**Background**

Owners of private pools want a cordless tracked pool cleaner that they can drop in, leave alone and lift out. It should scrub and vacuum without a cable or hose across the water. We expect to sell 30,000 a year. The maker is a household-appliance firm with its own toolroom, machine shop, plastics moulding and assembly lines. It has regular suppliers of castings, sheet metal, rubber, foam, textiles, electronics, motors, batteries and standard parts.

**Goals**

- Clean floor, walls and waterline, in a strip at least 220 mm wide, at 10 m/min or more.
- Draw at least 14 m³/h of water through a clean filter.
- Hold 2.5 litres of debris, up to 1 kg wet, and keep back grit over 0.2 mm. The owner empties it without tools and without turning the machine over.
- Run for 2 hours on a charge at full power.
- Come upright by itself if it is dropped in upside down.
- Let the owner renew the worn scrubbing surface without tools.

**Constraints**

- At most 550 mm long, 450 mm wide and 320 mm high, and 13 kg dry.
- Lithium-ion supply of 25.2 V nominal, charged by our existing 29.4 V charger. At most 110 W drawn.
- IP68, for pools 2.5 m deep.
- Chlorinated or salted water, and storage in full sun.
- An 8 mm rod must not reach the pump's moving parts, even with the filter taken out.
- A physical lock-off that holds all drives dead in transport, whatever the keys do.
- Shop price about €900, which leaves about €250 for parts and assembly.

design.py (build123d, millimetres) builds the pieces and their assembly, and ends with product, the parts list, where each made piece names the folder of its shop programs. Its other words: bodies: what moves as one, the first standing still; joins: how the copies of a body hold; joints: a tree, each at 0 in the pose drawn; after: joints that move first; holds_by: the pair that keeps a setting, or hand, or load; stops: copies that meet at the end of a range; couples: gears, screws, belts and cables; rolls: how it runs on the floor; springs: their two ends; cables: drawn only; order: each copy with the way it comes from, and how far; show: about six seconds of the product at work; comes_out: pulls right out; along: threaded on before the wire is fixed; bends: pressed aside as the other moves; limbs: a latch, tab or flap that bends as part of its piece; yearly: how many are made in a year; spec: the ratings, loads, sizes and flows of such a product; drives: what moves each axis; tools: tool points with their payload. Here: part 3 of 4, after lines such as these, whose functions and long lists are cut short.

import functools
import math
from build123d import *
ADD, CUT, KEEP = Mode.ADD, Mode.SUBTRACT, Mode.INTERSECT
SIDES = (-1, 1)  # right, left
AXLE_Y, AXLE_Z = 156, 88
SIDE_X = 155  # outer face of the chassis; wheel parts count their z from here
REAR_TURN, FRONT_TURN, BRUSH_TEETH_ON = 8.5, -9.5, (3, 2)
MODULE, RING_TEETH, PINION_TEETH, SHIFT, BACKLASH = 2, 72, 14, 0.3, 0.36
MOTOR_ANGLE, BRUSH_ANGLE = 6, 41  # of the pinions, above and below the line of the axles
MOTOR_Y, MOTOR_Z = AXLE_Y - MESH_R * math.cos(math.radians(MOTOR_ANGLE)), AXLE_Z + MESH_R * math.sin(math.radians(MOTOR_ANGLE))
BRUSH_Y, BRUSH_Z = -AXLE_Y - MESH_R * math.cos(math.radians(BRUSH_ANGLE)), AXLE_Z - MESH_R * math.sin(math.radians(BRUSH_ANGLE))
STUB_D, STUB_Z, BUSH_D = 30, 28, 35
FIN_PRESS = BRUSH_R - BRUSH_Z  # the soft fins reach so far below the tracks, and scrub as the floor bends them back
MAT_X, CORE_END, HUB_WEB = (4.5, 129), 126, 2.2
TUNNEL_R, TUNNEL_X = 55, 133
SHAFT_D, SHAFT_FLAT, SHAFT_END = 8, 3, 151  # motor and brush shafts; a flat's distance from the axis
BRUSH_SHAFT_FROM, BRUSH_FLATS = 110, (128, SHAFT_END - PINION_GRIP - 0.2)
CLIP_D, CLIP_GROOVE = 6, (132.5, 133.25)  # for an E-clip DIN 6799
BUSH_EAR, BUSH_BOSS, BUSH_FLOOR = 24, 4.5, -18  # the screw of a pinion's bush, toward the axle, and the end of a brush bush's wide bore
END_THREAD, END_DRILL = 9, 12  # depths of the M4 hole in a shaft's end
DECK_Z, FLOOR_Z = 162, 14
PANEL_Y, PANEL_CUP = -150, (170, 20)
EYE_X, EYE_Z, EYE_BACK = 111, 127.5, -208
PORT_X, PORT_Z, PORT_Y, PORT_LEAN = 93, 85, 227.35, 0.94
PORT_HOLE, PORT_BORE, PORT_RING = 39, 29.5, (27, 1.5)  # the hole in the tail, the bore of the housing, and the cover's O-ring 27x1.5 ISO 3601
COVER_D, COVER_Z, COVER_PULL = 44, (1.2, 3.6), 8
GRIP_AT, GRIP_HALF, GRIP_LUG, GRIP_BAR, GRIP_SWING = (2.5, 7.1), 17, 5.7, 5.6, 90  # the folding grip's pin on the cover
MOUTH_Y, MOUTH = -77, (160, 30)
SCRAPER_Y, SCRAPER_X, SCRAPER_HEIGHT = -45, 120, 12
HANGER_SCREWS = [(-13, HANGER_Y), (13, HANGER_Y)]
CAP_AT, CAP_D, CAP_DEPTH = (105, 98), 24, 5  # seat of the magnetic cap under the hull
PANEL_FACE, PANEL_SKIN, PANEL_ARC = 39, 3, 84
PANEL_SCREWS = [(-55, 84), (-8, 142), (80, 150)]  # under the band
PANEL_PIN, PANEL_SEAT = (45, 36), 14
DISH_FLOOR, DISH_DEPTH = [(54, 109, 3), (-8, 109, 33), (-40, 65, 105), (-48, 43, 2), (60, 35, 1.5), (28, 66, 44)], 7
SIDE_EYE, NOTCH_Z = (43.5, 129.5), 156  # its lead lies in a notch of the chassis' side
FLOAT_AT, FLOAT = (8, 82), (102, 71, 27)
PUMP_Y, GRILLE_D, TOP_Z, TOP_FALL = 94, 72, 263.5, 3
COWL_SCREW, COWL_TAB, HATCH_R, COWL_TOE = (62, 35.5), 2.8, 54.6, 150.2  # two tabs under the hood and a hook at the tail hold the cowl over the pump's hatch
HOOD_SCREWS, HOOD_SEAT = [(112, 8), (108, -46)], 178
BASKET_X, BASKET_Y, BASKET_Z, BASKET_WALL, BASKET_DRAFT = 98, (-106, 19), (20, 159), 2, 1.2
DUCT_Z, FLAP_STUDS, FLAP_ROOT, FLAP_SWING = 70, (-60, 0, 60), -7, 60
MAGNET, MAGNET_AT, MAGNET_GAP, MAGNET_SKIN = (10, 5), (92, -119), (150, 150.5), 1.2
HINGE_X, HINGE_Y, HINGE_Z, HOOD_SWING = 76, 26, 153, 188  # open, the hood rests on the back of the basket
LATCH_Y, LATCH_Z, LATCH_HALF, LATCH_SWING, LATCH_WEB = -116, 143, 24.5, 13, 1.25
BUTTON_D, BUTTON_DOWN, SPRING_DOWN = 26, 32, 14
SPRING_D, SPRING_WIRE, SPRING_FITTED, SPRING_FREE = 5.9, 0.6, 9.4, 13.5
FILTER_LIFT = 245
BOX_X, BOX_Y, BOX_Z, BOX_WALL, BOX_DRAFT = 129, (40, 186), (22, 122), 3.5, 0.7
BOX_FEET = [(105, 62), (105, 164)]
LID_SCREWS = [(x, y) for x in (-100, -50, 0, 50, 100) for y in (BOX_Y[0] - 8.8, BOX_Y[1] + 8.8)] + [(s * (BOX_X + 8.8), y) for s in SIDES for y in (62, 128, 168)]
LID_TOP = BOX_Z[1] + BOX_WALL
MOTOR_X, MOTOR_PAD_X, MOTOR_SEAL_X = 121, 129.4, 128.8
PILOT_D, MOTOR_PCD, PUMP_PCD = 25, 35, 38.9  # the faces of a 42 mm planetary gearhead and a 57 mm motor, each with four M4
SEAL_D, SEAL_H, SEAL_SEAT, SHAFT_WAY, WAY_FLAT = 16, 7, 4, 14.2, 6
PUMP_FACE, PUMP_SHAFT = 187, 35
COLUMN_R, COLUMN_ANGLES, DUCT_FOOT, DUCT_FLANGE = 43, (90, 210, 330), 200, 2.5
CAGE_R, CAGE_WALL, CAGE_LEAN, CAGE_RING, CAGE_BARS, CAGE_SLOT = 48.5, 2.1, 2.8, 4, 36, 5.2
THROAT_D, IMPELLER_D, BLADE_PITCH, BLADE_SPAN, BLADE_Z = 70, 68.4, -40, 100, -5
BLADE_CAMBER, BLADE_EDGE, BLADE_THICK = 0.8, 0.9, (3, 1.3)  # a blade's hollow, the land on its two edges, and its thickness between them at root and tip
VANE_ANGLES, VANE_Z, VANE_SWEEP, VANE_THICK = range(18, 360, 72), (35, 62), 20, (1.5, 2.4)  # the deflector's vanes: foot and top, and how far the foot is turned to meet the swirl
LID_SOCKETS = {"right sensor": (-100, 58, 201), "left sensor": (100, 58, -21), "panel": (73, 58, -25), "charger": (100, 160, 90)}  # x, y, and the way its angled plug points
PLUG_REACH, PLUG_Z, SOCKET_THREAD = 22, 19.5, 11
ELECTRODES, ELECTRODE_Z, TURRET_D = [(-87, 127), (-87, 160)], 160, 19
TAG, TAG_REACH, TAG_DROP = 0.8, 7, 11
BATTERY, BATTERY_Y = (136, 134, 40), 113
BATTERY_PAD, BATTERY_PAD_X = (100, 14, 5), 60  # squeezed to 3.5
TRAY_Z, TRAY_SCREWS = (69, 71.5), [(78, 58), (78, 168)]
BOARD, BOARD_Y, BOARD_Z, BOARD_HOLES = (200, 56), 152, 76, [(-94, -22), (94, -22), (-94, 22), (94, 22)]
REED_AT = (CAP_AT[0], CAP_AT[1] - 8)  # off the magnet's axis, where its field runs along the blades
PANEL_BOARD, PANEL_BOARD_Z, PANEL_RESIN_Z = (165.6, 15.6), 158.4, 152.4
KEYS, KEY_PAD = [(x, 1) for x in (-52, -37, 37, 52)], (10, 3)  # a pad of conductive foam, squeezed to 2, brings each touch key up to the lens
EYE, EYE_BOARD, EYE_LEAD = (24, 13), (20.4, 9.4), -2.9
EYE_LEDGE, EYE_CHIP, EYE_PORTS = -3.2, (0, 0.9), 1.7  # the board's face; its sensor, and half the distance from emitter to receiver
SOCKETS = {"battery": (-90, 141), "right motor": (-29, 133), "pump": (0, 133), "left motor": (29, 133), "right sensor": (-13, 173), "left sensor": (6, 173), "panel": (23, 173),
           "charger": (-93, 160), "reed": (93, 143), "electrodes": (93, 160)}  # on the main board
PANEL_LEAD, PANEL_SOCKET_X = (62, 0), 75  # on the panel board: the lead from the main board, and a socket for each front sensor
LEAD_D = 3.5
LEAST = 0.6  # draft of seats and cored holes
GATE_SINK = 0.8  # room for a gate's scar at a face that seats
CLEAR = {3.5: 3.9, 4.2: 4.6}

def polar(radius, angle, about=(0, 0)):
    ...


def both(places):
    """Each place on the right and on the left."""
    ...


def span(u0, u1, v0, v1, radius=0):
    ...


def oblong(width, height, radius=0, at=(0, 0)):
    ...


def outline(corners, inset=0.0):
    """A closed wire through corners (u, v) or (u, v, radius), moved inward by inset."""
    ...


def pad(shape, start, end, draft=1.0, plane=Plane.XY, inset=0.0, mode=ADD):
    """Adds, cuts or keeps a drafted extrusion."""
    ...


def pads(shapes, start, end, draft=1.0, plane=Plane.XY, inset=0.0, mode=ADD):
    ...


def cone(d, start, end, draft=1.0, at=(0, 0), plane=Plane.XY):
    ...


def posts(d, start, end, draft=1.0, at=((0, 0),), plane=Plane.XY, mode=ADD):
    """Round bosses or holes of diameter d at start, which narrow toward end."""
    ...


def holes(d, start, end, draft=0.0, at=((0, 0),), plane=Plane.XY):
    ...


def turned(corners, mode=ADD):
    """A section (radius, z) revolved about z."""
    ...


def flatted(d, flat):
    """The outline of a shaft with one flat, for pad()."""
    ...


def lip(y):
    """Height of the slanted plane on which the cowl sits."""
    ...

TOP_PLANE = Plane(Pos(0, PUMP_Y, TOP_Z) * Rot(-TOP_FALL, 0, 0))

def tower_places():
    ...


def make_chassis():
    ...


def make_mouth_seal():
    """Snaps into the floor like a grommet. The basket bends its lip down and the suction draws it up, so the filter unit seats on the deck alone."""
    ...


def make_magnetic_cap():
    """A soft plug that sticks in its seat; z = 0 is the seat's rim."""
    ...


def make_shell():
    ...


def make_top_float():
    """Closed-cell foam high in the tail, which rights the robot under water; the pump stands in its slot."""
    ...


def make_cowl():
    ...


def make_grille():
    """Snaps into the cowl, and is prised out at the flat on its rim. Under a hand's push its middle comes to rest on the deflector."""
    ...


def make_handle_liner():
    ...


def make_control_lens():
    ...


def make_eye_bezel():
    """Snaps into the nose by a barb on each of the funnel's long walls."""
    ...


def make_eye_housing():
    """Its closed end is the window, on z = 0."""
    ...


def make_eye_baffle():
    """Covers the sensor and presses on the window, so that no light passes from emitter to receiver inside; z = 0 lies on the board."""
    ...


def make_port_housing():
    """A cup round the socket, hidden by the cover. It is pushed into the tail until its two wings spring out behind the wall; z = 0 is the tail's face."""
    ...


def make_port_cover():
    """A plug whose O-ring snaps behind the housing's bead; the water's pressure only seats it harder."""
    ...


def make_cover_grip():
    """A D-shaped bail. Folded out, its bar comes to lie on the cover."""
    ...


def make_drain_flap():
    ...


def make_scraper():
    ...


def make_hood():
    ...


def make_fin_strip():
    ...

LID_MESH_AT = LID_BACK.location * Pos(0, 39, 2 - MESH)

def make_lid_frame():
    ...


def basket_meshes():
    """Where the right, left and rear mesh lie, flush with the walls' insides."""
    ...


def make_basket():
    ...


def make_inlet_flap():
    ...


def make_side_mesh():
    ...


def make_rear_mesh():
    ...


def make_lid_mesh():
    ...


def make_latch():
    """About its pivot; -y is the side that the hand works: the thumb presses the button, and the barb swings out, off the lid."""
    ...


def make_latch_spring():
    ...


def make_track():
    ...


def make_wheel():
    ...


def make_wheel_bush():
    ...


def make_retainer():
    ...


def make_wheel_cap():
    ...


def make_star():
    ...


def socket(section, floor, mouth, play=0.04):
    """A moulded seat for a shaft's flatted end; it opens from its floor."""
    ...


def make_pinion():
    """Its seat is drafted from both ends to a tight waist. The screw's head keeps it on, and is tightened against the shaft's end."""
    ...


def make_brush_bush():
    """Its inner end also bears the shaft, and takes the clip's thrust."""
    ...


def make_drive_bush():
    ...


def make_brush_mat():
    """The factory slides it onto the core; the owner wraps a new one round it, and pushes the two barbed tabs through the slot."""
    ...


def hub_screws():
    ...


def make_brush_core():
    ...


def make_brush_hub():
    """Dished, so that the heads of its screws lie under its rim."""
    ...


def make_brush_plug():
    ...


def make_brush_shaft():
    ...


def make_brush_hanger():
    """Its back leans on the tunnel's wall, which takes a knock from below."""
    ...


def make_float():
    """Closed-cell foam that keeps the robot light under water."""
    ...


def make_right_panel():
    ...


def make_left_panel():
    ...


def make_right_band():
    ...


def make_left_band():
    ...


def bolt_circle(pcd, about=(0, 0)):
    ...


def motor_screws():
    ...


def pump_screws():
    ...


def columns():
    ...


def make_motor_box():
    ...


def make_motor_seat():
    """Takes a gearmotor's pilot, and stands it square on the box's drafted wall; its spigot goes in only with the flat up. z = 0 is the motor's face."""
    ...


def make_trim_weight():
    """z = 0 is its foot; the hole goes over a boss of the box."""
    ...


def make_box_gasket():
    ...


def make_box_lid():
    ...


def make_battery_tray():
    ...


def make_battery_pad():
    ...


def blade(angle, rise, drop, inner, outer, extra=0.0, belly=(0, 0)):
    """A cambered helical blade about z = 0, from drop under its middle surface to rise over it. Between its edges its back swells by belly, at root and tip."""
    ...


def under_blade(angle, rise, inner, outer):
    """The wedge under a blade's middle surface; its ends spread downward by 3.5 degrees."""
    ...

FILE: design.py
def make_impeller():
    """z = 0 is the shaft's end. Turning anticlockwise, seen from above, it lifts the water."""
    with BuildPart() as impeller:
        posts(14.6, -18, 3, 1)
        add([Pos(0, 0, BLADE_Z) * blade(120 * k, BLADE_EDGE / 2, BLADE_EDGE / 2, 6, IMPELLER_D / 2, belly=[thick - BLADE_EDGE for thick in BLADE_THICK]) for k in range(3)])
        add([cone(15, -18, 3, -1) & under_blade(120 * k, 0, 6.5, 10) for k in range(3)])  # under the blades the hub is drafted the other way
        add(socket(flatted, 0, -18), mode=CUT)
        holes(4.4, 0, 3)
    return impeller.part


DUCT_MOUTH = Plane(Pos(0, 0, TOP_Z - DUCT_FOOT - 5) * Rot(-TOP_FALL, 0, 0))  # just under the cowl


def vane_levels(angle):
    """Height, direction and half thickness of a guide vane, from its foot up."""
    (foot, top), (thin, thick) = VANE_Z, VANE_THICK
    return [(foot + (top - foot) * k, angle - VANE_SWEEP * (1 - k) ** 2, (thin + (thick - thin) * k) / 2) for k in (0, 0.25, 0.5, 0.75, 1)]


def vane(angle):
    return Solid.make_loft([Pos(0, 0, z) * Rot(0, 0, turn) * outline(span(8, THROAT_D / 2 + 1, -half, half)) for z, turn, half in vane_levels(angle)])


def over_vane(angle):
    """The wedge over a vane's middle surface; its far side spreads upward by 3.5 degrees."""
    def section(z, turn):
        aside = polar(VANE_THICK[0] / 2 + 1 + (z - VANE_Z[0]) * math.tan(math.radians(3.5)), angle - VANE_SWEEP - 90)
        corners = [polar(8, turn), polar(CAGE_R, turn), polar(CAGE_R, angle - VANE_SWEEP, aside), polar(8, angle - VANE_SWEEP, aside)]
        return Wire.make_polygon([(*corner, z) for corner in corners])
    return Solid.make_loft([section(z, turn) for z, turn, _ in vane_levels(angle)])


def make_deflector():
    """z = 0 is its foot."""
    low, top = VANE_Z
    flared = cone(THROAT_D + 0.2, low - 1, top + 1, -LEAST) - cone(18.1, low - 1, top + 1, LEAST)
    with BuildPart() as duct:
        turned([(CAGE_R - 0.3, 0), (CAGE_R - 0.4, DUCT_FLANGE), (THROAT_D / 2 + 2.7, DUCT_FLANGE, 1.5), (THROAT_D / 2 + 2, top), (THROAT_D / 2 - 0.25, top), (THROAT_D / 2 + 0.4, 0, 5.5)])
        posts(19.2, top, low, 1)
        add([flared & over_vane(angle) for angle in VANE_ANGLES], mode=CUT)  # over the vanes, throat and hub are drafted the other way
        add([vane(angle) for angle in VANE_ANGLES])  # they take the swirl out of the jet
        holes(14.6, top, 37.2, 1)
        holes(90, 0, 10, plane=DUCT_MOUTH)
        pad(span(CAGE_R - 0.3 - GATE_SINK, CAGE_R, -12, 12), 0, DUCT_FLANGE, 0, mode=CUT)
        holes(CLEAR[3.5], 0, 3, 0, [polar(COLUMN_R, angle) for angle in COLUMN_ANGLES])
    return duct.part


def cage_room(grow=0.0):
    """The inside of the cage, which ends just over the box's lid; with grow, its outside."""
    return cone(2 * (CAGE_R + grow), grow, LID_TOP + 0.5 - DUCT_FOOT - DUCT_FLANGE, -CAGE_LEAN)


def make_inflow_cover():
    """A cage of bars round the pump's tower that keeps fingers and stones from the impeller; z = 0 lies on the deflector's foot."""
    foot = cage_room().bounding_box().min.Z
    with BuildPart() as cover:
        add(cage_room(CAGE_WALL))
        add(cage_room(), mode=CUT)
        holes(2 * CAGE_R + 7, foot, foot + 1, 35)  # lead-in
        holes(THROAT_D + 8.8, 0, 3)
        with PolarLocations(0, CAGE_BARS, 180 / CAGE_BARS):
            pad(oblong(8, CAGE_SLOT, 0, (CAGE_R + 3, 0)), 3, foot + CAGE_RING, LEAST, mode=CUT)
        holes(CLEAR[3.5], 0, 3, 0, [polar(COLUMN_R, angle) for angle in COLUMN_ANGLES])
    return cover.part


def bare_board(size, radius, thickness, at=()):
    with BuildPart() as board:
        with BuildSketch():
            RectangleRounded(*size, radius)
            if at:
                with Locations(*at):
                    Circle(CLEAR[3.5] / 2, mode=CUT)
        extrude(amount=thickness)
    return board.part


def make_main_board():
    return bare_board(BOARD, 3, 1.6, BOARD_HOLES)


def make_panel_board():
    return bare_board(PANEL_BOARD, 1.5, 1.6)


def make_eye_board():
    return bare_board(EYE_BOARD, 1, 1)


# Bought parts

def pan_screw(d, length, head, height, point):
    with BuildPart() as screw:
        turned([(0, -length), (d / 2 * (0.2 if point else 0.78), -length), (d / 2, -length + (0.8 * d if point else 0.12 * d)), (d / 2, 0), (head / 2, 0), (head / 2, height, 0.5 * height), (0, height)])
        for size in ((0.55 * head, 0.22 * d), (0.22 * d, 0.55 * head)):
            pad(oblong(*size), height, 0.35 * height, 5, mode=CUT)
    return screw.part


def make_tapping_screw(d, length):
    return pan_screw(d, length, *{3.5: (6.6, 2.9), 4.2: (8, 3.5)}[d], True)


def make_m4_screw(length):
    return pan_screw(4, length, 8, 3.1, False)


def make_e_clip():
    with BuildPart() as clip:
        with BuildSketch():
            Circle(CLIP_D)
            Circle(CLIP_D / 2, mode=CUT)
            with Locations((CLIP_D, 0)):
                Rectangle(2 * CLIP_D, 5.2, mode=CUT)
        extrude(amount=0.7)
    return clip.part


def make_nut(d, flats, height):
    with BuildPart() as nut:
        with BuildSketch():
            RegularPolygon(flats / 2, 6, major_radius=False)
            Circle(d / 2, mode=CUT)
        extrude(amount=height)
    return nut.part


def make_rod(d, length, edge):
    """A pin, a disc magnet or a key pad."""
    with BuildPart() as rod:
        posts(d, 0, length, 0)
        chamfer(rod.edges().filter_by(GeomType.CIRCLE), edge)
    return rod.part


def make_lid_socket():
    """An M8 socket; z = 0 lies on the lid."""
    with BuildPart() as socket:
        with BuildSketch():
            RegularPolygon(7.5, 6, major_radius=False)
        extrude(amount=3)
        posts(12, 0, -SOCKET_THREAD, 0)
        posts(8, 3, 10, 0)
    return socket.part


def make_panel_socket():
    with BuildPart() as socket:
        posts(9, 3 - PANEL_BOARD_Z + PANEL_RESIN_Z, 3, 0)
        posts(8, 3, 10, 0)
    return socket.part


def make_angled_plug():
    """As it sits on its socket; the cable leaves along +x."""
    with BuildPart() as plug:
        turned([(4, 4), (5, 4), (5, 13), (4.5, 13), (4.5, PLUG_Z + 4.5, 2), (0, PLUG_Z + 4.5), (0, 10.6), (4, 10.6)])
        posts(7.4, 0, PLUG_REACH, 2, [(0, PLUG_Z)], Plane.YZ)
    return plug.part


def make_ring_terminal():
    """Its barrel is bent down."""
    with BuildPart() as tag:
        posts(8, 0, -TAG, 0)
        pad(span(0, TAG_REACH, -1.5, 1.5), 0, -TAG, 0)
        posts(3.6, 0, -TAG_DROP, 0, [(TAG_REACH, 0)])
        holes(4.3, 0, -TAG)
    return tag.part


def make_shaft_seal():
    with BuildPart() as seal:
        turned([(SHAFT_D / 2 - 0.2, 1), (5.2, 0), (SEAL_D / 2 - 0.4, 0), (SEAL_D / 2 + 0.1, 0.6), (SEAL_D / 2 + 0.1, SEAL_H), (6.6, SEAL_H), (6.6, 2.2), (5.4, 2.2), (5.4, 6), (SHAFT_D / 2 - 0.2, 5.2), (4.4, 3)])
    return seal.part


def make_motor_case(steps, pcd):
    """Its mounting face is z = 0; steps: diameter and end of each length behind it."""
    with BuildPart() as case:
        for (d, end), start in zip(steps, [0] + [end for _, end in steps]):
            posts(d, -start, -end, 0)
        posts(PILOT_D, 0, 2, 0)
        holes(SHAFT_D + 0.1, -14, 2)
        holes(4, 0, -8, 0, bolt_circle(pcd))
    return case.part


def make_motor_shaft(length, flat, sides):
    with BuildPart() as shaft:
        posts(SHAFT_D, -13.9, length, 0)
        chamfer(shaft.edges().filter_by(GeomType.CIRCLE), 0.5)
        pads([span(side * SHAFT_FLAT, side * 6, -5, 5) for side in sides], length - flat, length, 0, mode=CUT)
        holes(4, length, length - END_THREAD)
    return shaft.part


def make_block(size, radius):
    """A battery pack, a reed switch or a bag of desiccant."""
    with BuildPart() as block:
        Box(*size, align=(Align.CENTER, Align.CENTER, Align.MIN))
        fillet(block.edges().filter_by(Axis.X), radius)
    return block.part


def make_potting(plan, depth, draft, lead_at, joints, sockets=()):
    """Resin under a board, with the room that its cable, the solder joints and any sockets take."""
    with BuildPart() as resin:
        pad(plan, 0, depth, draft)
        pad(oblong(*joints, 0, lead_at), depth - 1.3, depth, 0, mode=CUT)
        add([cone(LEAD_D + 0.1, 0, depth, 0, lead_at), *(cone(9.04, 0, depth, 0, at) for at in sockets)], mode=CUT)
    return resin.part


def make_o_ring(bore, cord):
    with BuildPart() as ring:
        Torus((bore + cord) / 2, cord / 2)
    return ring.part


def make_charging_socket():
    """It goes in from behind, with its lead moulded on; z = 0 is its flange."""
    with BuildPart() as socket:
        turned([(0, -9), (4, -9), (5.5, -2.5), (8, -2.5), (8, 0), (6, 0), (6, SOCKET_THREAD), (4.5, SOCKET_THREAD), (4.5, 3), (0, 3)])
        posts(1.5, 3, 8.5, 0, [(-2, 0), (2, 0)])
    return socket.part


# Where the pieces stand

def beside(side, y=0.0, z=0.0, out=0.0):
    """On the chassis' side, with z pointing outward and y up."""
    return Location(Plane((side * (SIDE_X + out), y, z), (0, side, 0), (side, 0, 0)))


def wheel_turn(side, y):
    return FRONT_TURN if side * y > 0 else REAR_TURN


def pinion_turn(side, y, z):
    """How a pinion stands in the ring gear of the wheel beside it."""
    axle = math.copysign(AXLE_Y, y)
    mesh = math.degrees(math.atan2(z - AXLE_Z, side * (y - axle)))
    return Rot(0, 0, mesh + (wheel_turn(side, axle) - mesh) * RING_TEETH / PINION_TEETH)


def facing(origin, way, across=(1, 0, 0)):
    return Location(Plane(origin, across, way))


WHEELS = [(side, y) for side in SIDES for y in (AXLE_Y, -AXLE_Y)]
HUBS = [beside(side, y, AXLE_Z) * Rot(0, 0, wheel_turn(side, y)) for side, y in WHEELS]
DRIVES = [beside(side, MOTOR_Y, MOTOR_Z) * pinion_turn(side, MOTOR_Y, MOTOR_Z) for side in SIDES]
BRUSHES = [beside(side, BRUSH_Y, BRUSH_Z, -SIDE_X) * pinion_turn(side, BRUSH_Y, BRUSH_Z) * Rot(0, 0, teeth * 360 / PINION_TEETH) for side, teeth in zip(SIDES, BRUSH_TEETH_ON)]
PINIONS = DRIVES + [place * Pos(0, 0, SIDE_X) for place in BRUSHES]
EYES = [facing((side * EYE_X, EYE_BACK - 4, EYE_Z), (0, -1, 0)) for side in SIDES] + [beside(side, -SIDE_EYE[0], SIDE_EYE[1], PANEL_FACE - PANEL_SKIN + 4) for side in SIDES]
PORT = facing((PORT_X, PORT_Y, PORT_Z), (0, *polar(1, PORT_LEAN)), (-1, 0, 0))
BUSHES = [beside(side, BRUSH_Y, BRUSH_Z) * Rot(0, 0, 90 - side * (90 - BRUSH_ANGLE)) for side in SIDES]
DRIVE_BUSHES = [beside(side, MOTOR_Y, MOTOR_Z) * Rot(0, 0, 90 - side * (90 + MOTOR_ANGLE)) for side in SIDES]
MOTORS = [beside(side, MOTOR_Y, MOTOR_Z, MOTOR_X - SIDE_X) for side in SIDES]
PLUGS = {name: Pos(x, y, LID_TOP) * Rot(0, 0, turn) for name, (x, y, turn) in LID_SOCKETS.items()}
EYE_PLUGS = [facing((side * PANEL_SOCKET_X, PANEL_Y, PANEL_RESIN_Z + 3), (0, 0, -1), (side, 0, 0)) for side in SIDES]
TAGS = [Pos(*at, ELECTRODE_Z - BOX_WALL) for at in ELECTRODES]
CAP = Pos(*CAP_AT, FLOOR_Z - CAP_DEPTH)
PUMP = Pos(0, PUMP_Y, PUMP_FACE)
UP = Rot(180, 0, 0)  # a screw that is driven from below
BOX_FLOOR = BOX_Z[0] + BOX_WALL
SPRING_FOOT = (0, LATCH_Y + LATCH_WEB + SPRING_FITTED, LATCH_Z - SPRING_DOWN)
DESICCANT_AT = (-104, 91)

if __name__ == "__main__":
    track, wheel, wheel_bush, retainer, wheel_cap, star = make_track(), make_wheel(), make_wheel_bush(), make_retainer(), make_wheel_cap(), make_star()
    pinion, brush_bush, drive_bush, brush_shaft = make_pinion(), make_brush_bush(), make_drive_bush(), make_brush_shaft()
    mat, core, hub, plug = make_brush_mat(), make_brush_core(), make_brush_hub(), make_brush_plug()
    bezel, eye_housing, eye_board, eye_resin = make_eye_bezel(), make_eye_housing(), make_eye_board(), make_potting(oblong(EYE[0] - 2.9, EYE[1] - 2.9, 0.5), 6.4, 0.6, (0, EYE_LEAD), (8, 1.4))
    panel_resin = make_potting(oblong(PANEL_CUP[0] - 3.5, PANEL_CUP[1] - 3.5, 1.3), PANEL_BOARD_Z - PANEL_RESIN_Z, 1, PANEL_LEAD, (1.4, 8), both([(PANEL_SOCKET_X, 0)]))
    baffle, key_pad, panel_socket, weight = make_eye_baffle(), make_rod(*KEY_PAD, 0.2), make_panel_socket(), make_trim_weight()
    gearmotor = make_motor_case([(42, 38), (40, 41), (42, 90), (36, 96)], MOTOR_PCD)
    gearmotor_shaft, motor_seat, seal = make_motor_shaft(SHAFT_END - MOTOR_X, SHAFT_END - BRUSH_FLATS[1], SIDES), make_motor_seat(), make_shaft_seal()
    lid_socket, angled_plug, terminal = make_lid_socket(), make_angled_plug(), make_ring_terminal()
    e_clip, cushion = make_e_clip(), make_battery_pad()
    long_screw, screw, short_screw, ring_screw = make_tapping_screw(4.2, 16), make_tapping_screw(3.5, 13), make_tapping_screw(3.5, 9.5), make_tapping_screw(3.5, 16)
    short_m4, m4, long_m4, socket_nut, nut = make_m4_screw(8), make_m4_screw(10), make_m4_screw(14), make_nut(12, 18, 6), make_nut(4, 7, 3.2)
    magnet, hinge_pin, side_mesh, foam = make_rod(*MAGNET, 0.2), make_rod(3, 14, 0.3), make_side_mesh(), make_float()
    assembly = Compound(children=[
        Pos() * make_chassis(),  # Chassis-1
        Pos() * make_shell(),  # Shell-1
        Pos() * make_top_float(),  # Top float-1
        Pos() * make_cowl(),  # Cowl-1
        TOP_PLANE.location * make_grille(),  # Outlet grille-1
        Pos() * make_handle_liner(),  # Handle liner-1
        Pos() * make_control_lens(),  # Control lens-1
        Pos(0, PANEL_Y, PANEL_BOARD_Z) * make_panel_board(),  # Panel board-1
        *[Pos(x, PANEL_Y + y, PANEL_BOARD_Z + 1.6) * key_pad for x, y in KEYS],  # Key pad
        *[place * panel_socket for place in EYE_PLUGS],  # Panel socket
        Pos(0, PANEL_Y, PANEL_RESIN_Z) * panel_resin,  # Panel potting-1
        *[Pos((side - 1) * EYE_X, 0, 0) * bezel for side in SIDES],  # Sensor bezel
        *[place * eye_housing for place in EYES],  # Sensor window
        *[place * Pos(0, 0, EYE_LEDGE - 1) * eye_board for place in EYES],  # Sensor board
        *[place * Pos(*EYE_CHIP, EYE_LEDGE) * baffle for place in EYES],  # Sensor baffle
        *[place * Pos(0, 0, -10.6) * eye_resin for place in EYES],  # Sensor potting
        PORT * make_port_housing(),  # Port housing-1
        PORT * Pos(0, 0, -11) * make_charging_socket(),  # Charging socket-1
        PORT * Pos(0, 0, -9) * socket_nut,  # Port nut-1
        PORT * make_port_cover(),  # Charging cover-1
        PORT * Pos(0, 0, -2.55) * make_o_ring(*PORT_RING),  # Cover seal-1
        PORT * make_cover_grip(),  # Cover grip-1
        PORT * facing((-15, *GRIP_AT), (1, 0, 0), (0, 1, 0)) * make_rod(3, 30, 0.3),  # Grip pin-1
        Pos() * make_drain_flap(),  # Drain flap-1
        Pos() * make_mouth_seal(),  # Mouth seal-1
        CAP * make_magnetic_cap(),  # Magnetic cap-1
        CAP * Pos(0, 0, CAP_DEPTH - 0.2 - MAGNET[1]) * magnet,  # Cap magnet-1
        facing((0, SCRAPER_Y + 1, FLOOR_Z - 6), (0, -1, 0)) * make_scraper(),  # Scraper-1
        *[Pos(x, y, seat - 3) * UP * long_screw for x, y, seat in tower_places()],  # Shell screw
        *[Pos(x, y, lip(y) + COWL_TAB) * screw for x, y in both([COWL_SCREW])],  # Cowl screw
        *[beside(side, 0, AXLE_Z) * track for side in SIDES],  # Track
        *[place * wheel for place in HUBS],  # Wheel
        *[place * wheel_bush for place in HUBS],  # Wheel bush
        *[beside(side, y, AXLE_Z) * retainer for side, y in WHEELS],  # Wheel retainer
        *[place * Pos(0, 0, STUB_Z + 2.5) * long_screw for place in HUBS],  # Axle screw
        *[place * wheel_cap for place in HUBS],  # Wheel cap
        *[place * star for place in HUBS],  # Wheel star
        *[place * pinion for place in PINIONS],  # Pinion
        *[place * Pos(0, 0, SHAFT_END - SIDE_X) * short_m4 for place in PINIONS],  # Pinion screw
        *[place * drive_bush for place in DRIVE_BUSHES],  # Drive bush
        beside(-1) * make_right_panel(),  # Right panel-1
        beside(1) * make_left_panel(),  # Left panel-1
        *[beside(side, -FLOAT_AT[0], FLOAT_AT[1], PANEL_FACE - PANEL_SKIN - DISH_DEPTH) * foam for side in SIDES],  # Float
        beside(-1) * make_right_band(),  # Right band-1
        beside(1) * make_left_band(),  # Left band-1
        *[beside(side, -u, z, PANEL_SEAT + 2.5) * screw for side in SIDES for u, z in PANEL_SCREWS],  # Panel screw
        *[place * mat for place in BRUSHES],  # Brush mat
        *[place * core for place in BRUSHES],  # Brush core
        *[place * hub for place in BRUSHES],  # Brush hub
        *[place * plug for place in BRUSHES],  # Brush plug
        *[place * brush_shaft for place in BRUSHES],  # Brush shaft
        *[place * Pos(*at, CORE_END + HUB_WEB) * short_screw for place in BRUSHES for at in hub_screws()],  # Hub screw
        *[place * Pos(0, 0, CLIP_GROOVE[0]) * e_clip for place in BRUSHES],  # Brush clip
        *[place * brush_bush for place in BUSHES],  # Brush bush
        *[place * Pos(BUSH_EAR, 0, BUSH_BOSS + 2) * short_screw for place in BUSHES + DRIVE_BUSHES],  # Bush screw
        Pos() * make_brush_hanger(),  # Brush hanger-1
        *[Pos(*at, FLOOR_Z - 3.15) * UP * screw for at in HANGER_SCREWS],  # Hanger screw
        Pos() * make_motor_box(),  # Motor box-1
        Pos() * make_box_gasket(),  # Box gasket-1
        Pos() * make_box_lid(),  # Box lid-1
        *[Pos(*at, LID_TOP) * screw for at in LID_SCREWS],  # Lid screw
        *[Pos(*at, BOX_Z[0] - 3) * UP * long_screw for at in both(BOX_FEET)],  # Box screw
        *[place * motor_seat for place in MOTORS],  # Motor seat
        *[place * gearmotor for place in MOTORS],  # Gearmotor
        *[place * Pos(0, 0, MOTOR_X - SIDE_X) * gearmotor_shaft for place in DRIVES],  # Gearmotor shaft

        *[beside(side, *at, MOTOR_PAD_X - SIDE_X) * long_m4 for side in SIDES for at in motor_screws()],  # Gearmotor screw
        *[beside(side, MOTOR_Y, MOTOR_Z, MOTOR_SEAL_X - SIDE_X) * seal for side in SIDES],  # Shaft seal
        PUMP * Pos(0, 0, SEAL_SEAT) * seal,  # Shaft seal-3
        PUMP * make_motor_case([(57, 60), (50, 66)], PUMP_PCD),  # Pump motor-1
        PUMP * make_motor_shaft(PUMP_SHAFT, 18.5, [1]),  # Pump shaft-1
        *[Pos(*at, PUMP_FACE + BOX_WALL) * m4 for at in pump_screws()],  # Pump screw
        PUMP * Pos(0, 0, PUMP_SHAFT) * make_impeller(),  # Impeller-1
        PUMP * Pos(0, 0, PUMP_SHAFT + 3) * m4,  # Impeller screw-1
        Pos(0, PUMP_Y, DUCT_FOOT) * make_deflector(),  # Deflector-1
        Pos(0, PUMP_Y, DUCT_FOOT + DUCT_FLANGE) * make_inflow_cover(),  # Inflow ring cover-1
        *[Pos(*at, DUCT_FOOT + DUCT_FLANGE + CAGE_WALL) * ring_screw for at in columns()],  # Deflector screw
        *[place * lid_socket for place in PLUGS.values()],  # Lid socket
        *[place * Pos(0, 0, -BOX_WALL - 6) * socket_nut for place in PLUGS.values()],  # Socket nut
        *[place * angled_plug for place in [*PLUGS.values(), *EYE_PLUGS]],  # Cable plug
        *[Pos(*at, ELECTRODE_Z) * m4 for at in ELECTRODES],  # Water electrode
        *[place * terminal for place in TAGS],  # Ring terminal
        *[place * Pos(0, 0, -TAG - 3.2) * nut for place in TAGS],  # Electrode nut
        Pos(0, BATTERY_Y, BOX_FLOOR) * make_block(BATTERY, 9),  # Battery-1
        *[Pos(side * BATTERY_PAD_X, BATTERY_Y, TRAY_Z[0] - BATTERY_PAD[2]) * Rot(0, 0, 90) * cushion for side in SIDES],  # Battery pad
        Pos() * make_battery_tray(),  # Battery tray-1
        *[Pos(*at, TRAY_Z[1]) * screw for at in both(TRAY_SCREWS)],  # Tray screw
        Pos(0, BOARD_Y, BOARD_Z) * make_main_board(),  # Main board-1
        *[Pos(x, BOARD_Y + y, BOARD_Z + 1.6) * short_screw for x, y in BOARD_HOLES],  # Board screw
        Pos(*REED_AT, BOX_FLOOR) * make_block((14, 23, 6), 1),  # Reed switch-1
        Pos(*DESICCANT_AT, BOX_FLOOR) * make_block((30, 45, 10), 4),  # Desiccant-1
        *[Pos(*at, BOX_FLOOR) * weight for at in both(BOX_FEET[1:])],  # Trim weight
        Pos() * make_basket(),  # Basket-1
        *[place * side_mesh for place in basket_meshes()[:2]],  # Side mesh
        basket_meshes()[2] * make_rear_mesh(),  # Rear mesh-1
        Pos(0, MOUTH_Y, DUCT_Z) * make_inlet_flap(),  # Inlet flap-1
        *[Pos(*at, z) * magnet for z in (MAGNET_GAP[1] + MAGNET_SKIN, MAGNET_GAP[0] - MAGNET[1]) for at in both([MAGNET_AT])],  # Magnet
        Pos(0, LATCH_Y, LATCH_Z) * make_latch(),  # Latch-1
        facing((-30, LATCH_Y, LATCH_Z), (1, 0, 0), (0, 1, 0)) * make_rod(3, 60, 0.3),  # Latch pin-1
        facing(SPRING_FOOT, (0, -1, 0)) * make_latch_spring(),  # Latch spring-1
        *[facing((side * HINGE_X - 7, HINGE_Y, HINGE_Z), (1, 0, 0), (0, 1, 0)) * hinge_pin for side in SIDES],  # Hinge pin
        Pos() * make_lid_frame(),  # Lid frame-1
        LID_MESH_AT * make_lid_mesh(),  # Lid mesh-1
        Pos() * make_hood(),  # Hood-1
        Pos() * make_fin_strip(),  # Ridge strip-1
        *[Pos(*at, HOOD_SEAT - 2) * UP * screw for at in both(HOOD_SCREWS)],  # Hood screw
    ])
    for copy in assembly.children:
        copy.move(Pos(0, 0, FIN_PRESS))


def over_floor(x, y, z):
    """A point of the robot, whose heights count from the tracks' underside, with its height over the floor."""
    return [x, y, z + FIN_PRESS]


def copies(name, count, first=1):
    return [f"{name}-{k}" for k in range(first, first + count)]


def made(material, finish, *names, **more):
    return {name: {"folder": name.lower().replace(" ", "_"), "material": material, "finish": finish, **more} for name in names}


def bought(what, *names, **more):
    return {name: {"bought": what, **more} for name in names}


def tapped(d, pitch, places, start, end):
    return [{"male": False, "d": d, "pitch": pitch, "from": [*at, start], "to": [*at, end]} for at in places]


def threaded(d, pitch, start, end):
    return [{"male": True, "d": d, "pitch": pitch, "from": [0, 0, start], "to": [0, 0, end]}]


def put(names, way, travel):
    return {"put": [names] if isinstance(names, str) else names, "from": list(way), "travel": travel}


def group(name, *steps):
    return {"group": name, "steps": list(steps)}


def first(*names):
    return {"put": list(names)}


def potted(name, window, board, fittings, resin, back):
    """The board gets its fittings, is bonded onto the window's ledge, and is potted once that has set."""
    return [group(f"{name} board", first(board), *fittings), group(name, first(window), put(f"@{name} board", back, 20), {"put": [resin], "in_place": "poured"})]


BLACK, BLUE, SMOKED, STEEL = "#101114 gloss plastic", "#00a2e8 plastic", "#1c1b1e gloss plastic", "stainless steel"
ABOVE, BELOW, AHEAD, BEHIND = (0, 0, 1), (0, 0, -1), (0, -1, 0), (0, 1, 0)
HANDS = list(zip(SIDES, ("right", "left"), (1, 2)))
WHEEL_NAMES = [f"{hand} {end} wheel" for _, hand, _ in HANDS for end in ("rear", "front")]
GEARMOTOR = "brushless geared motor 42 mm, 24 V 12 W, 27:1, 111 rpm, Hall sensors, 8 mm stainless shaft with two flats"
PUMP_MOTOR = "brushless motor 57 mm, 24 V 70 W, 2800 rpm, sensorless, 8 mm stainless D shaft"


def lead(d, finish, *corners):
    """A cable in the hull through corners, each of them rounded to a little over three diameters."""
    points = [Vector(*corner) for corner in corners]
    ways = [(b - a).normalized() for a, b in zip(points, points[1:])]
    through = [(points[0], ways[0])]
    for corner, come, go in zip(points[1:], ways, ways[1:]):
        reach = 3.15 * d * math.tan(math.radians(come.get_angle(go) / 2))
        through += [(corner - come * reach, come), (corner + (go - come).normalized() * (math.hypot(reach, 3.15 * d) - 3.15 * d), (come + go).normalized()), (corner + go * reach, go)]
    return {"d": d, "finish": finish, "through": [["hull", [round(v, 2) for v in over_floor(*at)], [round(v, 3) for v in way]] for at, way in through + [(points[-1], ways[-1])]]}


def plugged(name, height):
    """The last two corners of a lead that drops onto a socket of the main board."""
    return (*SOCKETS[name], height), (*SOCKETS[name], BOARD_Z + 1.6)


def inner_lead(name, height, dip):
    """From the main board, forward between the gearmotors, down in a bow and up to its socket in the lid."""
    x, y, _ = LID_SOCKETS[name]
    return lead(LEAD_D, JACKET, *plugged(name, height)[::-1], (SOCKETS[name][0], y + 24, height), (SOCKETS[name][0], y, dip), (x, y, dip), (x, y, LID_TOP - SOCKET_THREAD))


def bows(height, aside=0):
    """Slack that lies across the box, over the main board."""
    return [(x, y + aside, height) for x, y in ((-50, 128), (0, 176), (50, 128))]


def from_plug(place, run):
    """The first two corners of a lead that leaves an angled plug."""
    return [(place * Pos(reach, 0, PLUG_Z)).position for reach in (PLUG_REACH, PLUG_REACH + run)]


def side_sensor_lead(side, hand):
    y, z = -SIDE_EYE[0], SIDE_EYE[1] + EYE_LEAD
    return lead(LEAD_D, JACKET, *from_plug(PLUGS[f"{hand} sensor"], 10), (side * 148, 26, 146), (side * 148, -6, 148), (side * 138, -22, 152), (side * 138, y, NOTCH_Z), (side * 172, y, NOTCH_Z), (side * 172, y, z),
                (side * (SIDE_X + PANEL_FACE - PANEL_SKIN - 0.2), y, z))


def electrode_lead(tag, way):
    x, y, z = (tag * Pos(TAG_REACH, 0, -TAG_DROP)).position
    u, v = SOCKETS["electrodes"][0], SOCKETS["electrodes"][1] + 1.25 * way
    return lead(1.5, "white rubber", (x, y, z), (x, y, 117 + way), *bows(117 + way), (72, v, 117 + way), (72, v, 92), (u, v, 92), (u, v, BOARD_Z + 1.6))


def reed_lead(way):
    x, front, y = REED_AT[0] - 2 * way, REED_AT[1] + 11.5, SOCKETS["reed"][1] + way
    return lead(1.5, "white rubber", (x, front, BOX_FLOOR + 3), (x, front + 8, BOX_FLOOR + 3), (x, front + 8, 56), (x + 7, y, 56), (x + 7, y, 96), (SOCKETS["reed"][0], y, 96), (SOCKETS["reed"][0], y, BOARD_Z + 1.6))


def tether():
    """The charging cover's cord lies coiled round the socket; its ends are moulded into cover and housing."""
    coil = [(*polar(11.4, 90 + 30 * k), -2.5 - 0.25 * k) for k in range(12)]
    cord = lead(1, "black plastic", *((PORT * Pos(*at)).position for at in [(*coil[0][:2], COVER_Z[0]), *coil, (*polar(PORT_BORE / 2, 90), -7.5)]))
    cord["through"][0][0] = "cover"
    return cord


def front_sensor_lead(side, plug):
    z = EYE_Z + EYE_LEAD
    return lead(LEAD_D, JACKET, *from_plug(plug, 21), (side * 118, -180, z), (side * EYE_X, -194, z), (side * EYE_X, EYE_BACK + 0.2, z))


JACKET = "black rubber"

product = {
    "name": "Cordless tracked pool cleaner",
    "yearly": 30000,
    "pieces": {
        **made("ASA", BLACK, "Chassis", "Shell", "Cowl", "Outlet grille", "Handle liner", "Sensor bezel", "Port housing", "Charging cover", "Cover grip", "Wheel cap", "Right panel", "Left panel"),
        **made("ASA", BLUE, "Wheel star", "Right band", "Left band", "Ridge strip"),
        **made("PC", SMOKED, "Hood", "Control lens", "Sensor window"),
        **made("ABS", "#17181a plastic", "Basket", "Lid frame", "Brush core", "Brush hub", "Brush plug", "Deflector", "Inflow ring cover"),
        **made("PC-ABS V0", "#232427 plastic", "Motor box", "Box lid", "Battery tray", "Motor seat"),
        **made("PP-GF30", "#17181a plastic", "Wheel"),
        **made("PA6-GF30", "#e3c57a plastic", "Impeller"),
        **made("acetal (POM)", "white plastic", "Pinion", "Wheel bush", "Wheel retainer"),
        **made("acetal (POM)", "#17181a plastic", "Brush hanger", "Latch"),
        **made("HDPE", "#17181a plastic", "Brush bush", "Drive bush"),
        **made("TPU", "black rubber", "Track"),  # 85 Shore A
        **made("rubber EPDM", "black rubber", "Brush mat"),
        **made("silicone", "black rubber", "Drain flap", "Inlet flap", "Scraper", "Box gasket", "Mouth seal", "Magnetic cap", "Sensor baffle"),
        **made("fabric", "#aab4bd plastic", "Side mesh", "Rear mesh", "Lid mesh"),
        **made("foam", "dark grey plastic", "Battery pad", "Float", "Top float"),
        **made("mild steel S235", "zinc steel", "Trim weight"),  # with the floats they trim it to sink upright, at about 8 N
        **made("stainless steel 316", STEEL, "Brush shaft", threads=tapped(4, 0.7, [(0, 0)], SHAFT_END, SHAFT_END - END_THREAD)),
        **made("stainless steel 316", STEEL, "Latch spring"),
        **made("FR4", "green plastic", "Main board", "Panel board", "Sensor board"),
        **bought("TAPPING 4.2x16", "Shell screw", "Axle screw", "Box screw", finish=STEEL),
        **bought("TAPPING 3.5x16", "Deflector screw", finish=STEEL),
        **bought("TAPPING 3.5x13", "Cowl screw", "Panel screw", "Hanger screw", "Lid screw", "Tray screw", "Hood screw", finish=STEEL),
        **bought("TAPPING 3.5x9.5", "Hub screw", "Bush screw", "Board screw", finish=STEEL),
        **bought("DIN6799 6", "Brush clip", finish=STEEL),
        **bought("A4 pan-head screw M4x8 with a nylon locking patch", "Pinion screw", finish=STEEL, material="stainless steel 316", grams=1.8, threads=threaded(4, 0.7, 0, -8)),
        **bought("A4 pan-head screw M4x10 with a nylon locking patch", "Impeller screw", finish=STEEL, material="stainless steel 316", grams=2, threads=threaded(4, 0.7, 0, -10)),
        **bought("A4 pan-head sealing screw M4x10 with an O-ring under its head", "Pump screw", "Water electrode", finish=STEEL, material="stainless steel 316", grams=2, threads=threaded(4, 0.7, 0, -10)),
        **bought("A4 pan-head sealing screw M4x14 with an O-ring under its head", "Gearmotor screw", finish=STEEL, material="stainless steel 316", grams=2.3, threads=threaded(4, 0.7, 0, -14)),
        **bought("ISO4032 M4", "Electrode nut", finish=STEEL),
        **bought("crimp ring terminal M4, tinned", "Ring terminal", finish="zinc steel", material="copper", grams=0.8),
        **bought("nylon lock nut M12x1", "Socket nut", "Port nut", finish="black plastic", material="PA6", grams=1, threads=tapped(12, 1, [(0, 0)], 0, 6)),
        **bought("M8 panel socket IP68, keyed, 5 poles 30 V 3 A, mounting thread M12x1 with an O-ring", "Lid socket", finish=STEEL, material="stainless steel 316", grams=9,
                 threads=threaded(12, 1, 0, -SOCKET_THREAD) + threaded(8, 1, 3, 10)),
        **bought("M8 angled plug IP68, keyed, 5 poles 30 V 3 A, moulded onto its cable", "Cable plug", finish="black plastic", material="stainless steel 316", grams=5,
                 threads=tapped(8, 1, [(0, 0)], 4, 10.6)),  # a 316 nut and gilded contacts in a TPU body
        **bought("M8 board socket IP68, keyed, 5 poles 30 V 3 A", "Panel socket", finish=STEEL, material="stainless steel 316", grams=3, threads=threaded(8, 1, 3, 10)),
        **bought("conductive foam pad 10x3 for touch keys, self-adhesive", "Key pad", finish="dark grey plastic", material="foam", grams=0.1),
        **bought("knurled pin 3x14 A4, straight knurl 3.2 at one end", "Hinge pin", finish=STEEL, material="stainless steel 316", grams=0.8),
        **bought("ORING 27x1.5", "Cover seal", finish="black rubber"),
        **bought("knurled pin 3x30 A4, straight knurl 3.2 in the middle", "Grip pin", finish=STEEL, material="stainless steel 316", grams=1.7),
        **bought("knurled pin 3x60 A4, straight knurl 3.2 at one end", "Latch pin", finish=STEEL, material="stainless steel 316", grams=3.4),
        **bought("MAGNET 10x5", "Magnet", "Cap magnet", finish="black paint"),  # epoxy-coated; the basket's two pairs hold 26 N
        **bought("double-lip shaft seal TC 8x16x7 FKM, stainless spring", "Shaft seal", finish="black rubber", material="rubber FKM", grams=2),
        **bought(GEARMOTOR, "Gearmotor", finish="aluminium", material="aluminium 6061-T6", grams=590, threads=tapped(4, 0.7, bolt_circle(MOTOR_PCD), 0, -8)),
        **bought(GEARMOTOR, "Gearmotor shaft", finish=STEEL, material="stainless steel 316", grams=14, threads=tapped(4, 0.7, [(0, 0)], SHAFT_END - MOTOR_X, SHAFT_END - MOTOR_X - END_THREAD)),
        **bought(PUMP_MOTOR, "Pump motor", finish="blackened steel", material="aluminium 6061-T6", grams=720, threads=tapped(4, 0.7, bolt_circle(PUMP_PCD), 0, -8)),
        **bought(PUMP_MOTOR, "Pump shaft", finish=STEEL, material="stainless steel 316", grams=18, threads=tapped(4, 0.7, [(0, 0)], PUMP_SHAFT, PUMP_SHAFT - END_THREAD)),
        **bought("lithium-ion battery pack 7S4P 18650, 25.2 V 10.4 Ah, with protection board and thermistor", "Battery", finish="#2a62c9 plastic", material="PVC", grams=1450),
        **bought("two-pole charging socket IP68, M12x1, 30 V 3 A, rear mounting", "Charging socket", finish="black plastic", material="PA6", grams=6, threads=threaded(12, 1, 0, SOCKET_THREAD)),
        **bought("reed switch, normally closed, 100 V 0.5 A, in a flat case", "Reed switch", finish="black plastic", material="ABS", grams=4),
        **bought("silica gel bag 10 g", "Desiccant", finish="#d9bb86 plastic", material="fabric", grams=11),
        **bought("polyurethane potting resin", "Panel potting", finish="black plastic", material="resin", grams=18),
        **bought("polyurethane potting resin", "Sensor potting", finish="black plastic", material="resin", grams=2),
    },
    "bodies": {
        "hull": ["Chassis-1"],
        **{name: [f"{piece}-{k}" for piece in ("Wheel", "Wheel bush", "Wheel cap", "Wheel star")] for k, name in enumerate(WHEEL_NAMES, 1)},
        **{f"{hand} pinion": [f"Gearmotor shaft-{k}", f"Pinion-{k}", f"Pinion screw-{k}"] for _, hand, k in HANDS},
        **{f"{hand} brush": [f"Brush {piece}-{k}" for piece in ("mat", "core", "hub", "plug", "shaft", "clip")] + copies("Hub screw", 3, 3 * k - 2) + [f"Pinion-{k + 2}", f"Pinion screw-{k + 2}"] for _, hand, k in HANDS},
        "impeller": ["Pump shaft-1", "Impeller-1", "Impeller screw-1"],
        "basket": ["Basket-1", "Rear mesh-1", "Inlet flap-1", "Latch pin-1", "Latch spring-1", *copies("Side mesh", 2), *copies("Magnet", 2), *copies("Hinge pin", 2)],
        "latch": ["Latch-1"],
        "cap": ["Magnetic cap-1", "Cap magnet-1"],
        "cover": ["Charging cover-1", "Cover seal-1", "Grip pin-1"],
        "grip": ["Cover grip-1"],
        "hood": ["Lid frame-1", "Lid mesh-1", "Hood-1", "Ridge strip-1", *copies("Hood screw", 4)],
    },
    "joins": [
        ["Outlet grille-1", "Cowl-1", "snap"], ["Control lens-1", "Shell-1", "glue"], ["Port housing-1", "Shell-1", "snap"], ["Grip pin-1", "Charging cover-1", "press"],
        ["Panel potting-1", "Control lens-1", "glue"], ["Panel potting-1", "Panel board-1", "glue"], ["Panel board-1", "Control lens-1", "glue"],
        *[[name, "Panel board-1", "glue"] for name in copies("Key pad", 4)], *[[name, "Panel board-1", "solder"] for name in copies("Panel socket", 2)],
        *[[f"Sensor {a}-{k}", f"Sensor {b}-{k}", "glue"] for k in range(1, 5) for a, b in (("board", "window"), ("baffle", "board"), ("potting", "window"), ("potting", "board"))],
        ["Top float-1", "Shell-1", "glue"], ["Cap magnet-1", "Magnetic cap-1", "glue"], *[[name, "Motor box-1", "glue"] for name in copies("Trim weight", 2)],
        *[[f"Sensor bezel-{k}", other, how] for k in (1, 2) for other, how in (("Shell-1", "snap"), (f"Sensor window-{k}", "glue"))],
        *[[f"{hand.title()} panel-1", other, "glue"] for _, hand, k in HANDS for other in (f"Sensor window-{k + 2}", f"Float-{k}")],
        *[[f"{hand.title()} panel-1", f"{hand.title()} band-1", "snap"] for _, hand, _ in HANDS],
        ["Drain flap-1", "Chassis-1", "snap"], ["Scraper-1", "Chassis-1", "press"], ["Inlet flap-1", "Basket-1", "snap"], ["Mouth seal-1", "Chassis-1", "snap"],
        *[[f"{a}-{k}", f"{b}-{k}", how] for k in range(1, 5) for a, b, how in (("Wheel cap", "Wheel", "snap"), ("Wheel star", "Wheel cap", "glue"))],
        *[[f"Brush mat-{k}", f"Brush core-{k}", "press"] for k in (1, 2)],  # stretched round the core, with its tabs locked in the slot
        *[[f"Brush clip-{k}", f"Brush shaft-{k}", "snap"] for k in (1, 2)],
        ["Shaft seal-1", "Motor box-1", "press"], ["Shaft seal-2", "Motor box-1", "press"], ["Shaft seal-3", "Box lid-1", "press"],
        ["Reed switch-1", "Motor box-1", "glue"], ["Desiccant-1", "Motor box-1", "glue"], *[[name, "Battery tray-1", "glue"] for name in copies("Battery pad", 2)],
        *[["Basket-1", name, "overmould"] for name in ["Rear mesh-1", *copies("Side mesh", 2)]], ["Lid frame-1", "Lid mesh-1", "overmould"],
        *[[name, "Basket-1", "glue"] for name in copies("Magnet", 2)],
        *[[name, "Shell-1", "glue"] for name in copies("Magnet", 2, 3)],
        *[[name, "Basket-1", "press"] for name in ["Latch pin-1", *copies("Hinge pin", 2)]],
        ["Ridge strip-1", "Hood-1", "glue"],
    ],
    "joints": [
        *[{"name": name, "type": "hinge", "on": "hull", "moves": name, "at": over_floor(side * (SIDE_X + 15), y, AXLE_Z), "axis": [1, 0, 0]} for name, (side, y) in zip(WHEEL_NAMES, WHEELS)],
        *[{"name": f"{hand} pinion", "type": "hinge", "on": "hull", "moves": f"{hand} pinion", "at": over_floor(side * MOTOR_X, MOTOR_Y, MOTOR_Z), "axis": [1, 0, 0]} for side, hand, _ in HANDS],
        *[{"name": f"{hand} brush", "type": "hinge", "on": "hull", "moves": f"{hand} brush", "at": over_floor(side * TUNNEL_X, BRUSH_Y, BRUSH_Z), "axis": [1, 0, 0]} for side, hand, _ in HANDS],
        {"name": "impeller", "type": "hinge", "on": "hull", "moves": "impeller", "at": over_floor(0, PUMP_Y, PUMP_FACE), "axis": [0, 0, 1]},
        {"name": "cap", "type": "slide", "on": "hull", "moves": "cap", "at": over_floor(*CAP_AT, FLOOR_Z), "axis": [0, 0, -1], "range": [0, CAP_DEPTH], "comes_out": True, "holds_by": ["Magnetic cap-1", "Chassis-1"]},
        {"name": "cover", "type": "slide", "on": "hull", "moves": "cover", "at": over_floor(*PORT.position), "axis": list(PORT.z_axis.direction), "range": [0, COVER_PULL], "comes_out": True,
         "holds_by": ["Cover seal-1", "Port housing-1"]},
        {"name": "grip", "type": "hinge", "on": "cover", "moves": "grip", "at": over_floor(*(PORT * Pos(0, *GRIP_AT)).position), "axis": [1, 0, 0], "range": [0, GRIP_SWING], "holds_by": "hand"},
        {"name": "filter", "type": "slide", "on": "hull", "moves": "basket", "at": over_floor(0, MOUTH_Y, BASKET_Z[0]), "axis": [0, 0, 1], "range": [0, FILTER_LIFT], "comes_out": True, "holds_by": ["Magnet-1", "Magnet-3"]},
        {"name": "latch", "type": "hinge", "on": "basket", "moves": "latch", "at": over_floor(0, LATCH_Y, LATCH_Z), "axis": [1, 0, 0], "range": [0, LATCH_SWING], "after": {"filter": FILTER_LIFT}},
        {"name": "hood", "type": "hinge", "on": "basket", "moves": "hood", "at": over_floor(0, HINGE_Y, HINGE_Z), "axis": [-1, 0, 0], "range": [0, HOOD_SWING], "after": {"filter": FILTER_LIFT, "latch": LATCH_SWING}, "holds_by": "hand"},
    ],
    "stops": [
        {"joint": "cap", "at": 0, "between": ["Magnetic cap-1", "Chassis-1"]}, {"joint": "filter", "at": 0, "between": ["Hood-1", "Shell-1"]},
        {"joint": "cover", "at": 0, "between": ["Charging cover-1", "Port housing-1"]}, *[{"joint": "grip", "at": at, "between": ["Cover grip-1", "Charging cover-1"]} for at in (0, GRIP_SWING)],
        {"joint": "latch", "at": 0, "between": ["Latch-1", "Basket-1"]}, {"joint": "latch", "at": LATCH_SWING, "between": ["Latch-1", "Basket-1"]},
        {"joint": "hood", "at": 0, "between": ["Lid frame-1", "Basket-1"]}, {"joint": "hood", "at": HOOD_SWING, "between": ["Hood-1", "Basket-1"]},
    ],
    "couples": [couple for _, hand, k in HANDS for couple in (
        {"follows": f"{hand} pinion", "drive": f"{hand} rear wheel", "ratio": RING_TEETH / PINION_TEETH, "between": [f"Pinion-{k}", f"Wheel-{2 * k - 1}"]},
        {"follows": f"{hand} front wheel", "drive": f"{hand} rear wheel", "between": [f"Wheel-{2 * k}", f"Wheel-{2 * k - 1}"], "belt": f"Track-{k}"},
        {"follows": f"{hand} brush", "drive": f"{hand} front wheel", "ratio": RING_TEETH / PINION_TEETH, "between": [f"Pinion-{k + 2}", f"Wheel-{2 * k}"]})],
    "drives": [*[{"joint": f"{hand} rear wheel", "by": [f"Gearmotor-{k}", f"Gearmotor shaft-{k}"], "rated": 3.5, "peak": 7, "speed": 130} for _, hand, k in HANDS],
               {"joint": "impeller", "by": ["Pump motor-1", "Pump shaft-1"], "rated": 0.23, "peak": 0.4, "speed": 16800}],
    "tools": [{"on": "Basket-1", "at": over_floor(0, -30, 60), "payload_kg": 1}],  # 3.2 l of wet leaves
    "bends": [["Mouth seal-1", "Basket-1"]],
    "springs": [{"copy": "Latch spring-1", "from": ["basket", over_floor(*SPRING_FOOT)], "to": ["latch", over_floor(0, LATCH_Y + LATCH_WEB, LATCH_Z - SPRING_DOWN)]}],
    "rolls": {"along": [0, -1, 0], "wheels": [[name, f"Wheel-{k}"] for k, name in enumerate(WHEEL_NAMES, 1)]},
    "limbs": [{"name": "inlet flap", "of": "Inlet flap-1", "box": [[-80, FLAP_ROOT, -0.5], [80, 16, 2]], "at": over_floor(0, MOUTH_Y + FLAP_ROOT, DUCT_Z + 0.75), "axis": [1, 0, 0], "range": [0, FLAP_SWING]}],
    # Rails: the battery gives 25.2 V (29.4 V full) and up to 8 A through J1 and a 10 A fuse. An LMR16006 makes 3.3 V 0.6 A from it for controller, radio, gyro, panel and distance sensors;
    # asleep, all of this takes under 0.1 mA. Behind the power switch Q1 lie three MOSFET bridges (40 V, 35 A) and a TPS5430, which makes 5 V 1 A for the Hall sensors and gate buffers.
    # The charger feeds 29.4 V 2.5 A through the socket, J9, a diode and the fuse to the battery, ahead of Q1.
    # Track motors: 0.7 A rated, 1.4 A peak, bridges Q110-131 and Q310-331, J2 and J4 (three phases, five Hall wires). Pump: 3.3 A rated, 5.8 A peak, Q210-231, J3 (three 0.75 mm2 phases).
    # Side sensors: I2C on J5 and J6. Panel with its keys and the sockets of the two front sensors: J7. Water electrodes: J10, pulsed through capacitors.
    # Every lead that leaves the box does so by a plug on its lid, and the lid's leads let it rise 120.
    # Stop: Q1 conducts only while the controller holds it on, which the POWER key ends, the charger is out, and the reed switch on J8 is closed.
    # Draw: the controller reads the battery's voltage and, over a shunt, its current, and slows the pump to hold the whole at 110 W.
    "cables": [
        lead(4, "red rubber", (-BATTERY[0] / 2, SOCKETS["battery"][1], 55), (-117, SOCKETS["battery"][1], 55), (-117, SOCKETS["battery"][1], 104), *plugged("battery", 104)),
        *[lead(4, JACKET, (SOCKETS[f"{hand} motor"][0], MOTOR_Y + 14.5, 104.6), *plugged(f"{hand} motor", 104.6)) for _, hand, _ in HANDS],
        lead(4, JACKET, (-4, 104, PUMP_FACE - 66), (-4, 104, 108), (-4, 52, 108), (-4, 52, 80), (-4, 90, 80), (-2, 110, 102), *plugged("pump", 102)),
        inner_lead("right sensor", 96, 79), inner_lead("left sensor", 96, 79), inner_lead("panel", 103, 84),
        lead(LEAD_D, JACKET, *plugged("charger", 110)[::-1], *bows(110), *((LID_SOCKETS["charger"][0], LID_SOCKETS["charger"][1] + back, z) for back, z in ((-28, 102), (0, 102), (0, LID_TOP - SOCKET_THREAD)))),
        *[side_sensor_lead(side, hand) for side, hand, _ in HANDS],
        lead(LEAD_D, JACKET, *from_plug(PLUGS["panel"], 31), (122, 6, 136), (120, PANEL_Y, 120), (PANEL_LEAD[0], PANEL_Y, 120), (PANEL_LEAD[0], PANEL_Y, PANEL_BOARD_Z)),
        *[front_sensor_lead(side, plug) for side, plug in zip(SIDES, EYE_PLUGS)],
        lead(LEAD_D, JACKET, *from_plug(PLUGS["charger"], 25), (PORT_X, 207, 120), (PORT_X, 187.5, PORT_Z - 0.65), (PORT_X, PORT_Y - 20, PORT_Z - 0.33)),
        *[reed_lead(way) for way in SIDES],
        *[electrode_lead(tag, way) for tag, way in zip(TAGS, SIDES)],
        tether(),
    ],
    "order": [
        first("Chassis-1"),
        put("Scraper-1", BELOW, 20), put("Drain flap-1", BELOW, 25), put("Mouth seal-1", ABOVE, 40),
        group("lid", first("Box lid-1"), put("Shaft seal-3", ABOVE, 15), put(["Pump motor-1", "Pump shaft-1"], BELOW, 110), put(copies("Pump screw", 4), ABOVE, 20),
              put(copies("Lid socket", 4), ABOVE, 20), put(copies("Socket nut", 4), BELOW, 15),
              put(copies("Water electrode", 2), ABOVE, 20), put(copies("Ring terminal", 2), BELOW, 45), put(copies("Electrode nut", 2), BELOW, 45)),
        group("tray", first("Battery tray-1"), put(copies("Battery pad", 2), BELOW, 15)),
        group("motor box", first("Motor box-1"), put("Shaft seal-1", (-1, 0, 0), 20), put("Shaft seal-2", (1, 0, 0), 20),
              put(["Battery-1", "Reed switch-1", "Desiccant-1", *copies("Trim weight", 2)], ABOVE, 110), put("@tray", ABOVE, 70), put(copies("Tray screw", 4), ABOVE, 70),
              put("Main board-1", ABOVE, 60), put(copies("Board screw", 4), ABOVE, 60),
              *[step for side, _, k in HANDS for step in ({"put": [f"Motor seat-{k}"], "path": [[-side * 5, 0, 0], [0, 0, 60]]},
                                                          {"put": [f"Gearmotor-{k}", f"Gearmotor shaft-{k}"], "path": [[-side * 32, 0, 0], [0, 0, 60]]},
                                                          put(copies("Gearmotor screw", 4, 4 * k - 3), (side, 0, 0), 25))],
              put("Box gasket-1", ABOVE, 10), put("@lid", ABOVE, 120), put(copies("Lid screw", len(LID_SCREWS)), ABOVE, 25)),
        put("@motor box", ABOVE, 160), put(copies("Box screw", 4), BELOW, 35),
        put("Handle liner-1", ABOVE, 70),
        *potted("control panel", "Control lens-1", "Panel board-1", [put(copies("Panel socket", 2), BELOW, 10), put(copies("Key pad", 4), ABOVE, 10)], "Panel potting-1", BELOW),
        *[step for k, eye in enumerate(EYES, 1) for out in [eye.z_axis.direction]
          for step in potted(f"sensor {k}", f"Sensor window-{k}", f"Sensor board-{k}", [put(f"Sensor baffle-{k}", out, 10)], f"Sensor potting-{k}", -out)],
        *[step for side, hand, k in HANDS for out in [(side, 0, 0)] for step in (
            group(f"{hand} panel", first(f"{hand.title()} panel-1"), put(f"@sensor {k + 2}", (-side, 0, 0), 45), put(f"Float-{k}", (-side, 0, 0), 45)),
            put(f"@{hand} panel", out, 45), put(copies("Panel screw", 3, 3 * k - 2), out, 45), put(f"{hand.title()} band-1", out, 10))],
        put(copies("Cable plug", 2), ABOVE, 20),  # the side sensors' leads drop into their notches from above
        group("port", first("Port housing-1"), put("Charging socket-1", -PORT.z_axis.direction, 20), put("Port nut-1", PORT.z_axis.direction, 20)),
        group("cowl", first("Cowl-1"), put("Outlet grille-1", TOP_PLANE.z_dir, 10)),
        group("shell", first("Shell-1"), put("@control panel", ABOVE, 25), put(copies("Sensor bezel", 2), AHEAD, 40),
              *[{"put": [f"@sensor {k}"], "path": [[0, 8, 0], [0, 0, -90]]} for k in (1, 2)], put(copies("Cable plug", 2, 5), BELOW, 20),
              put("@port", PORT.z_axis.direction, 35), put(copies("Magnet", 2, 3), ABOVE, 30), put("Top float-1", BELOW, 160)),
        put(copies("Cable plug", 2, 3), ABOVE, 20), put("@shell", ABOVE, 210), put(copies("Shell screw", 8), BELOW, 160),
        put("Impeller-1", ABOVE, 60), put("Impeller screw-1", ABOVE, 45), put("Deflector-1", ABOVE, 60), put("Inflow ring cover-1", ABOVE, 140), put(copies("Deflector screw", 3), ABOVE, 75),
        {"put": ["@cowl"], "path": [[0, -2.6, -0.3], [0, 0, 30]]}, put(copies("Cowl screw", 2), ABOVE, 50),
        *[group(f"{hand} brush", first(f"Brush core-{k}"), put(f"Brush mat-{k}", (-side, 0, 0), 130), put(f"Brush plug-{k}", (-side, 0, 0), 20), put(f"Brush hub-{k}", (side, 0, 0), 30),
                put(copies("Hub screw", 3, 3 * k - 2), (side, 0, 0), 20)) for side, hand, k in HANDS],
        group("brushes", first("Brush hanger-1"), *[put(f"@{hand} brush", (side, 0, 0), 25) for side, hand, _ in HANDS]),
        put("@brushes", BELOW, 110), put(copies("Hanger screw", 2), BELOW, 25),
        *[group(f"wheel {k}", first(f"Wheel-{k}"), put(f"Wheel bush-{k}", (-side, 0, 0), 35)) for k, (side, _) in enumerate(WHEELS, 1)],
        *[group(f"cap {k}", first(f"Wheel cap-{k}"), put(f"Wheel star-{k}", (side, 0, 0), 15)) for k, (side, _) in enumerate(WHEELS, 1)],
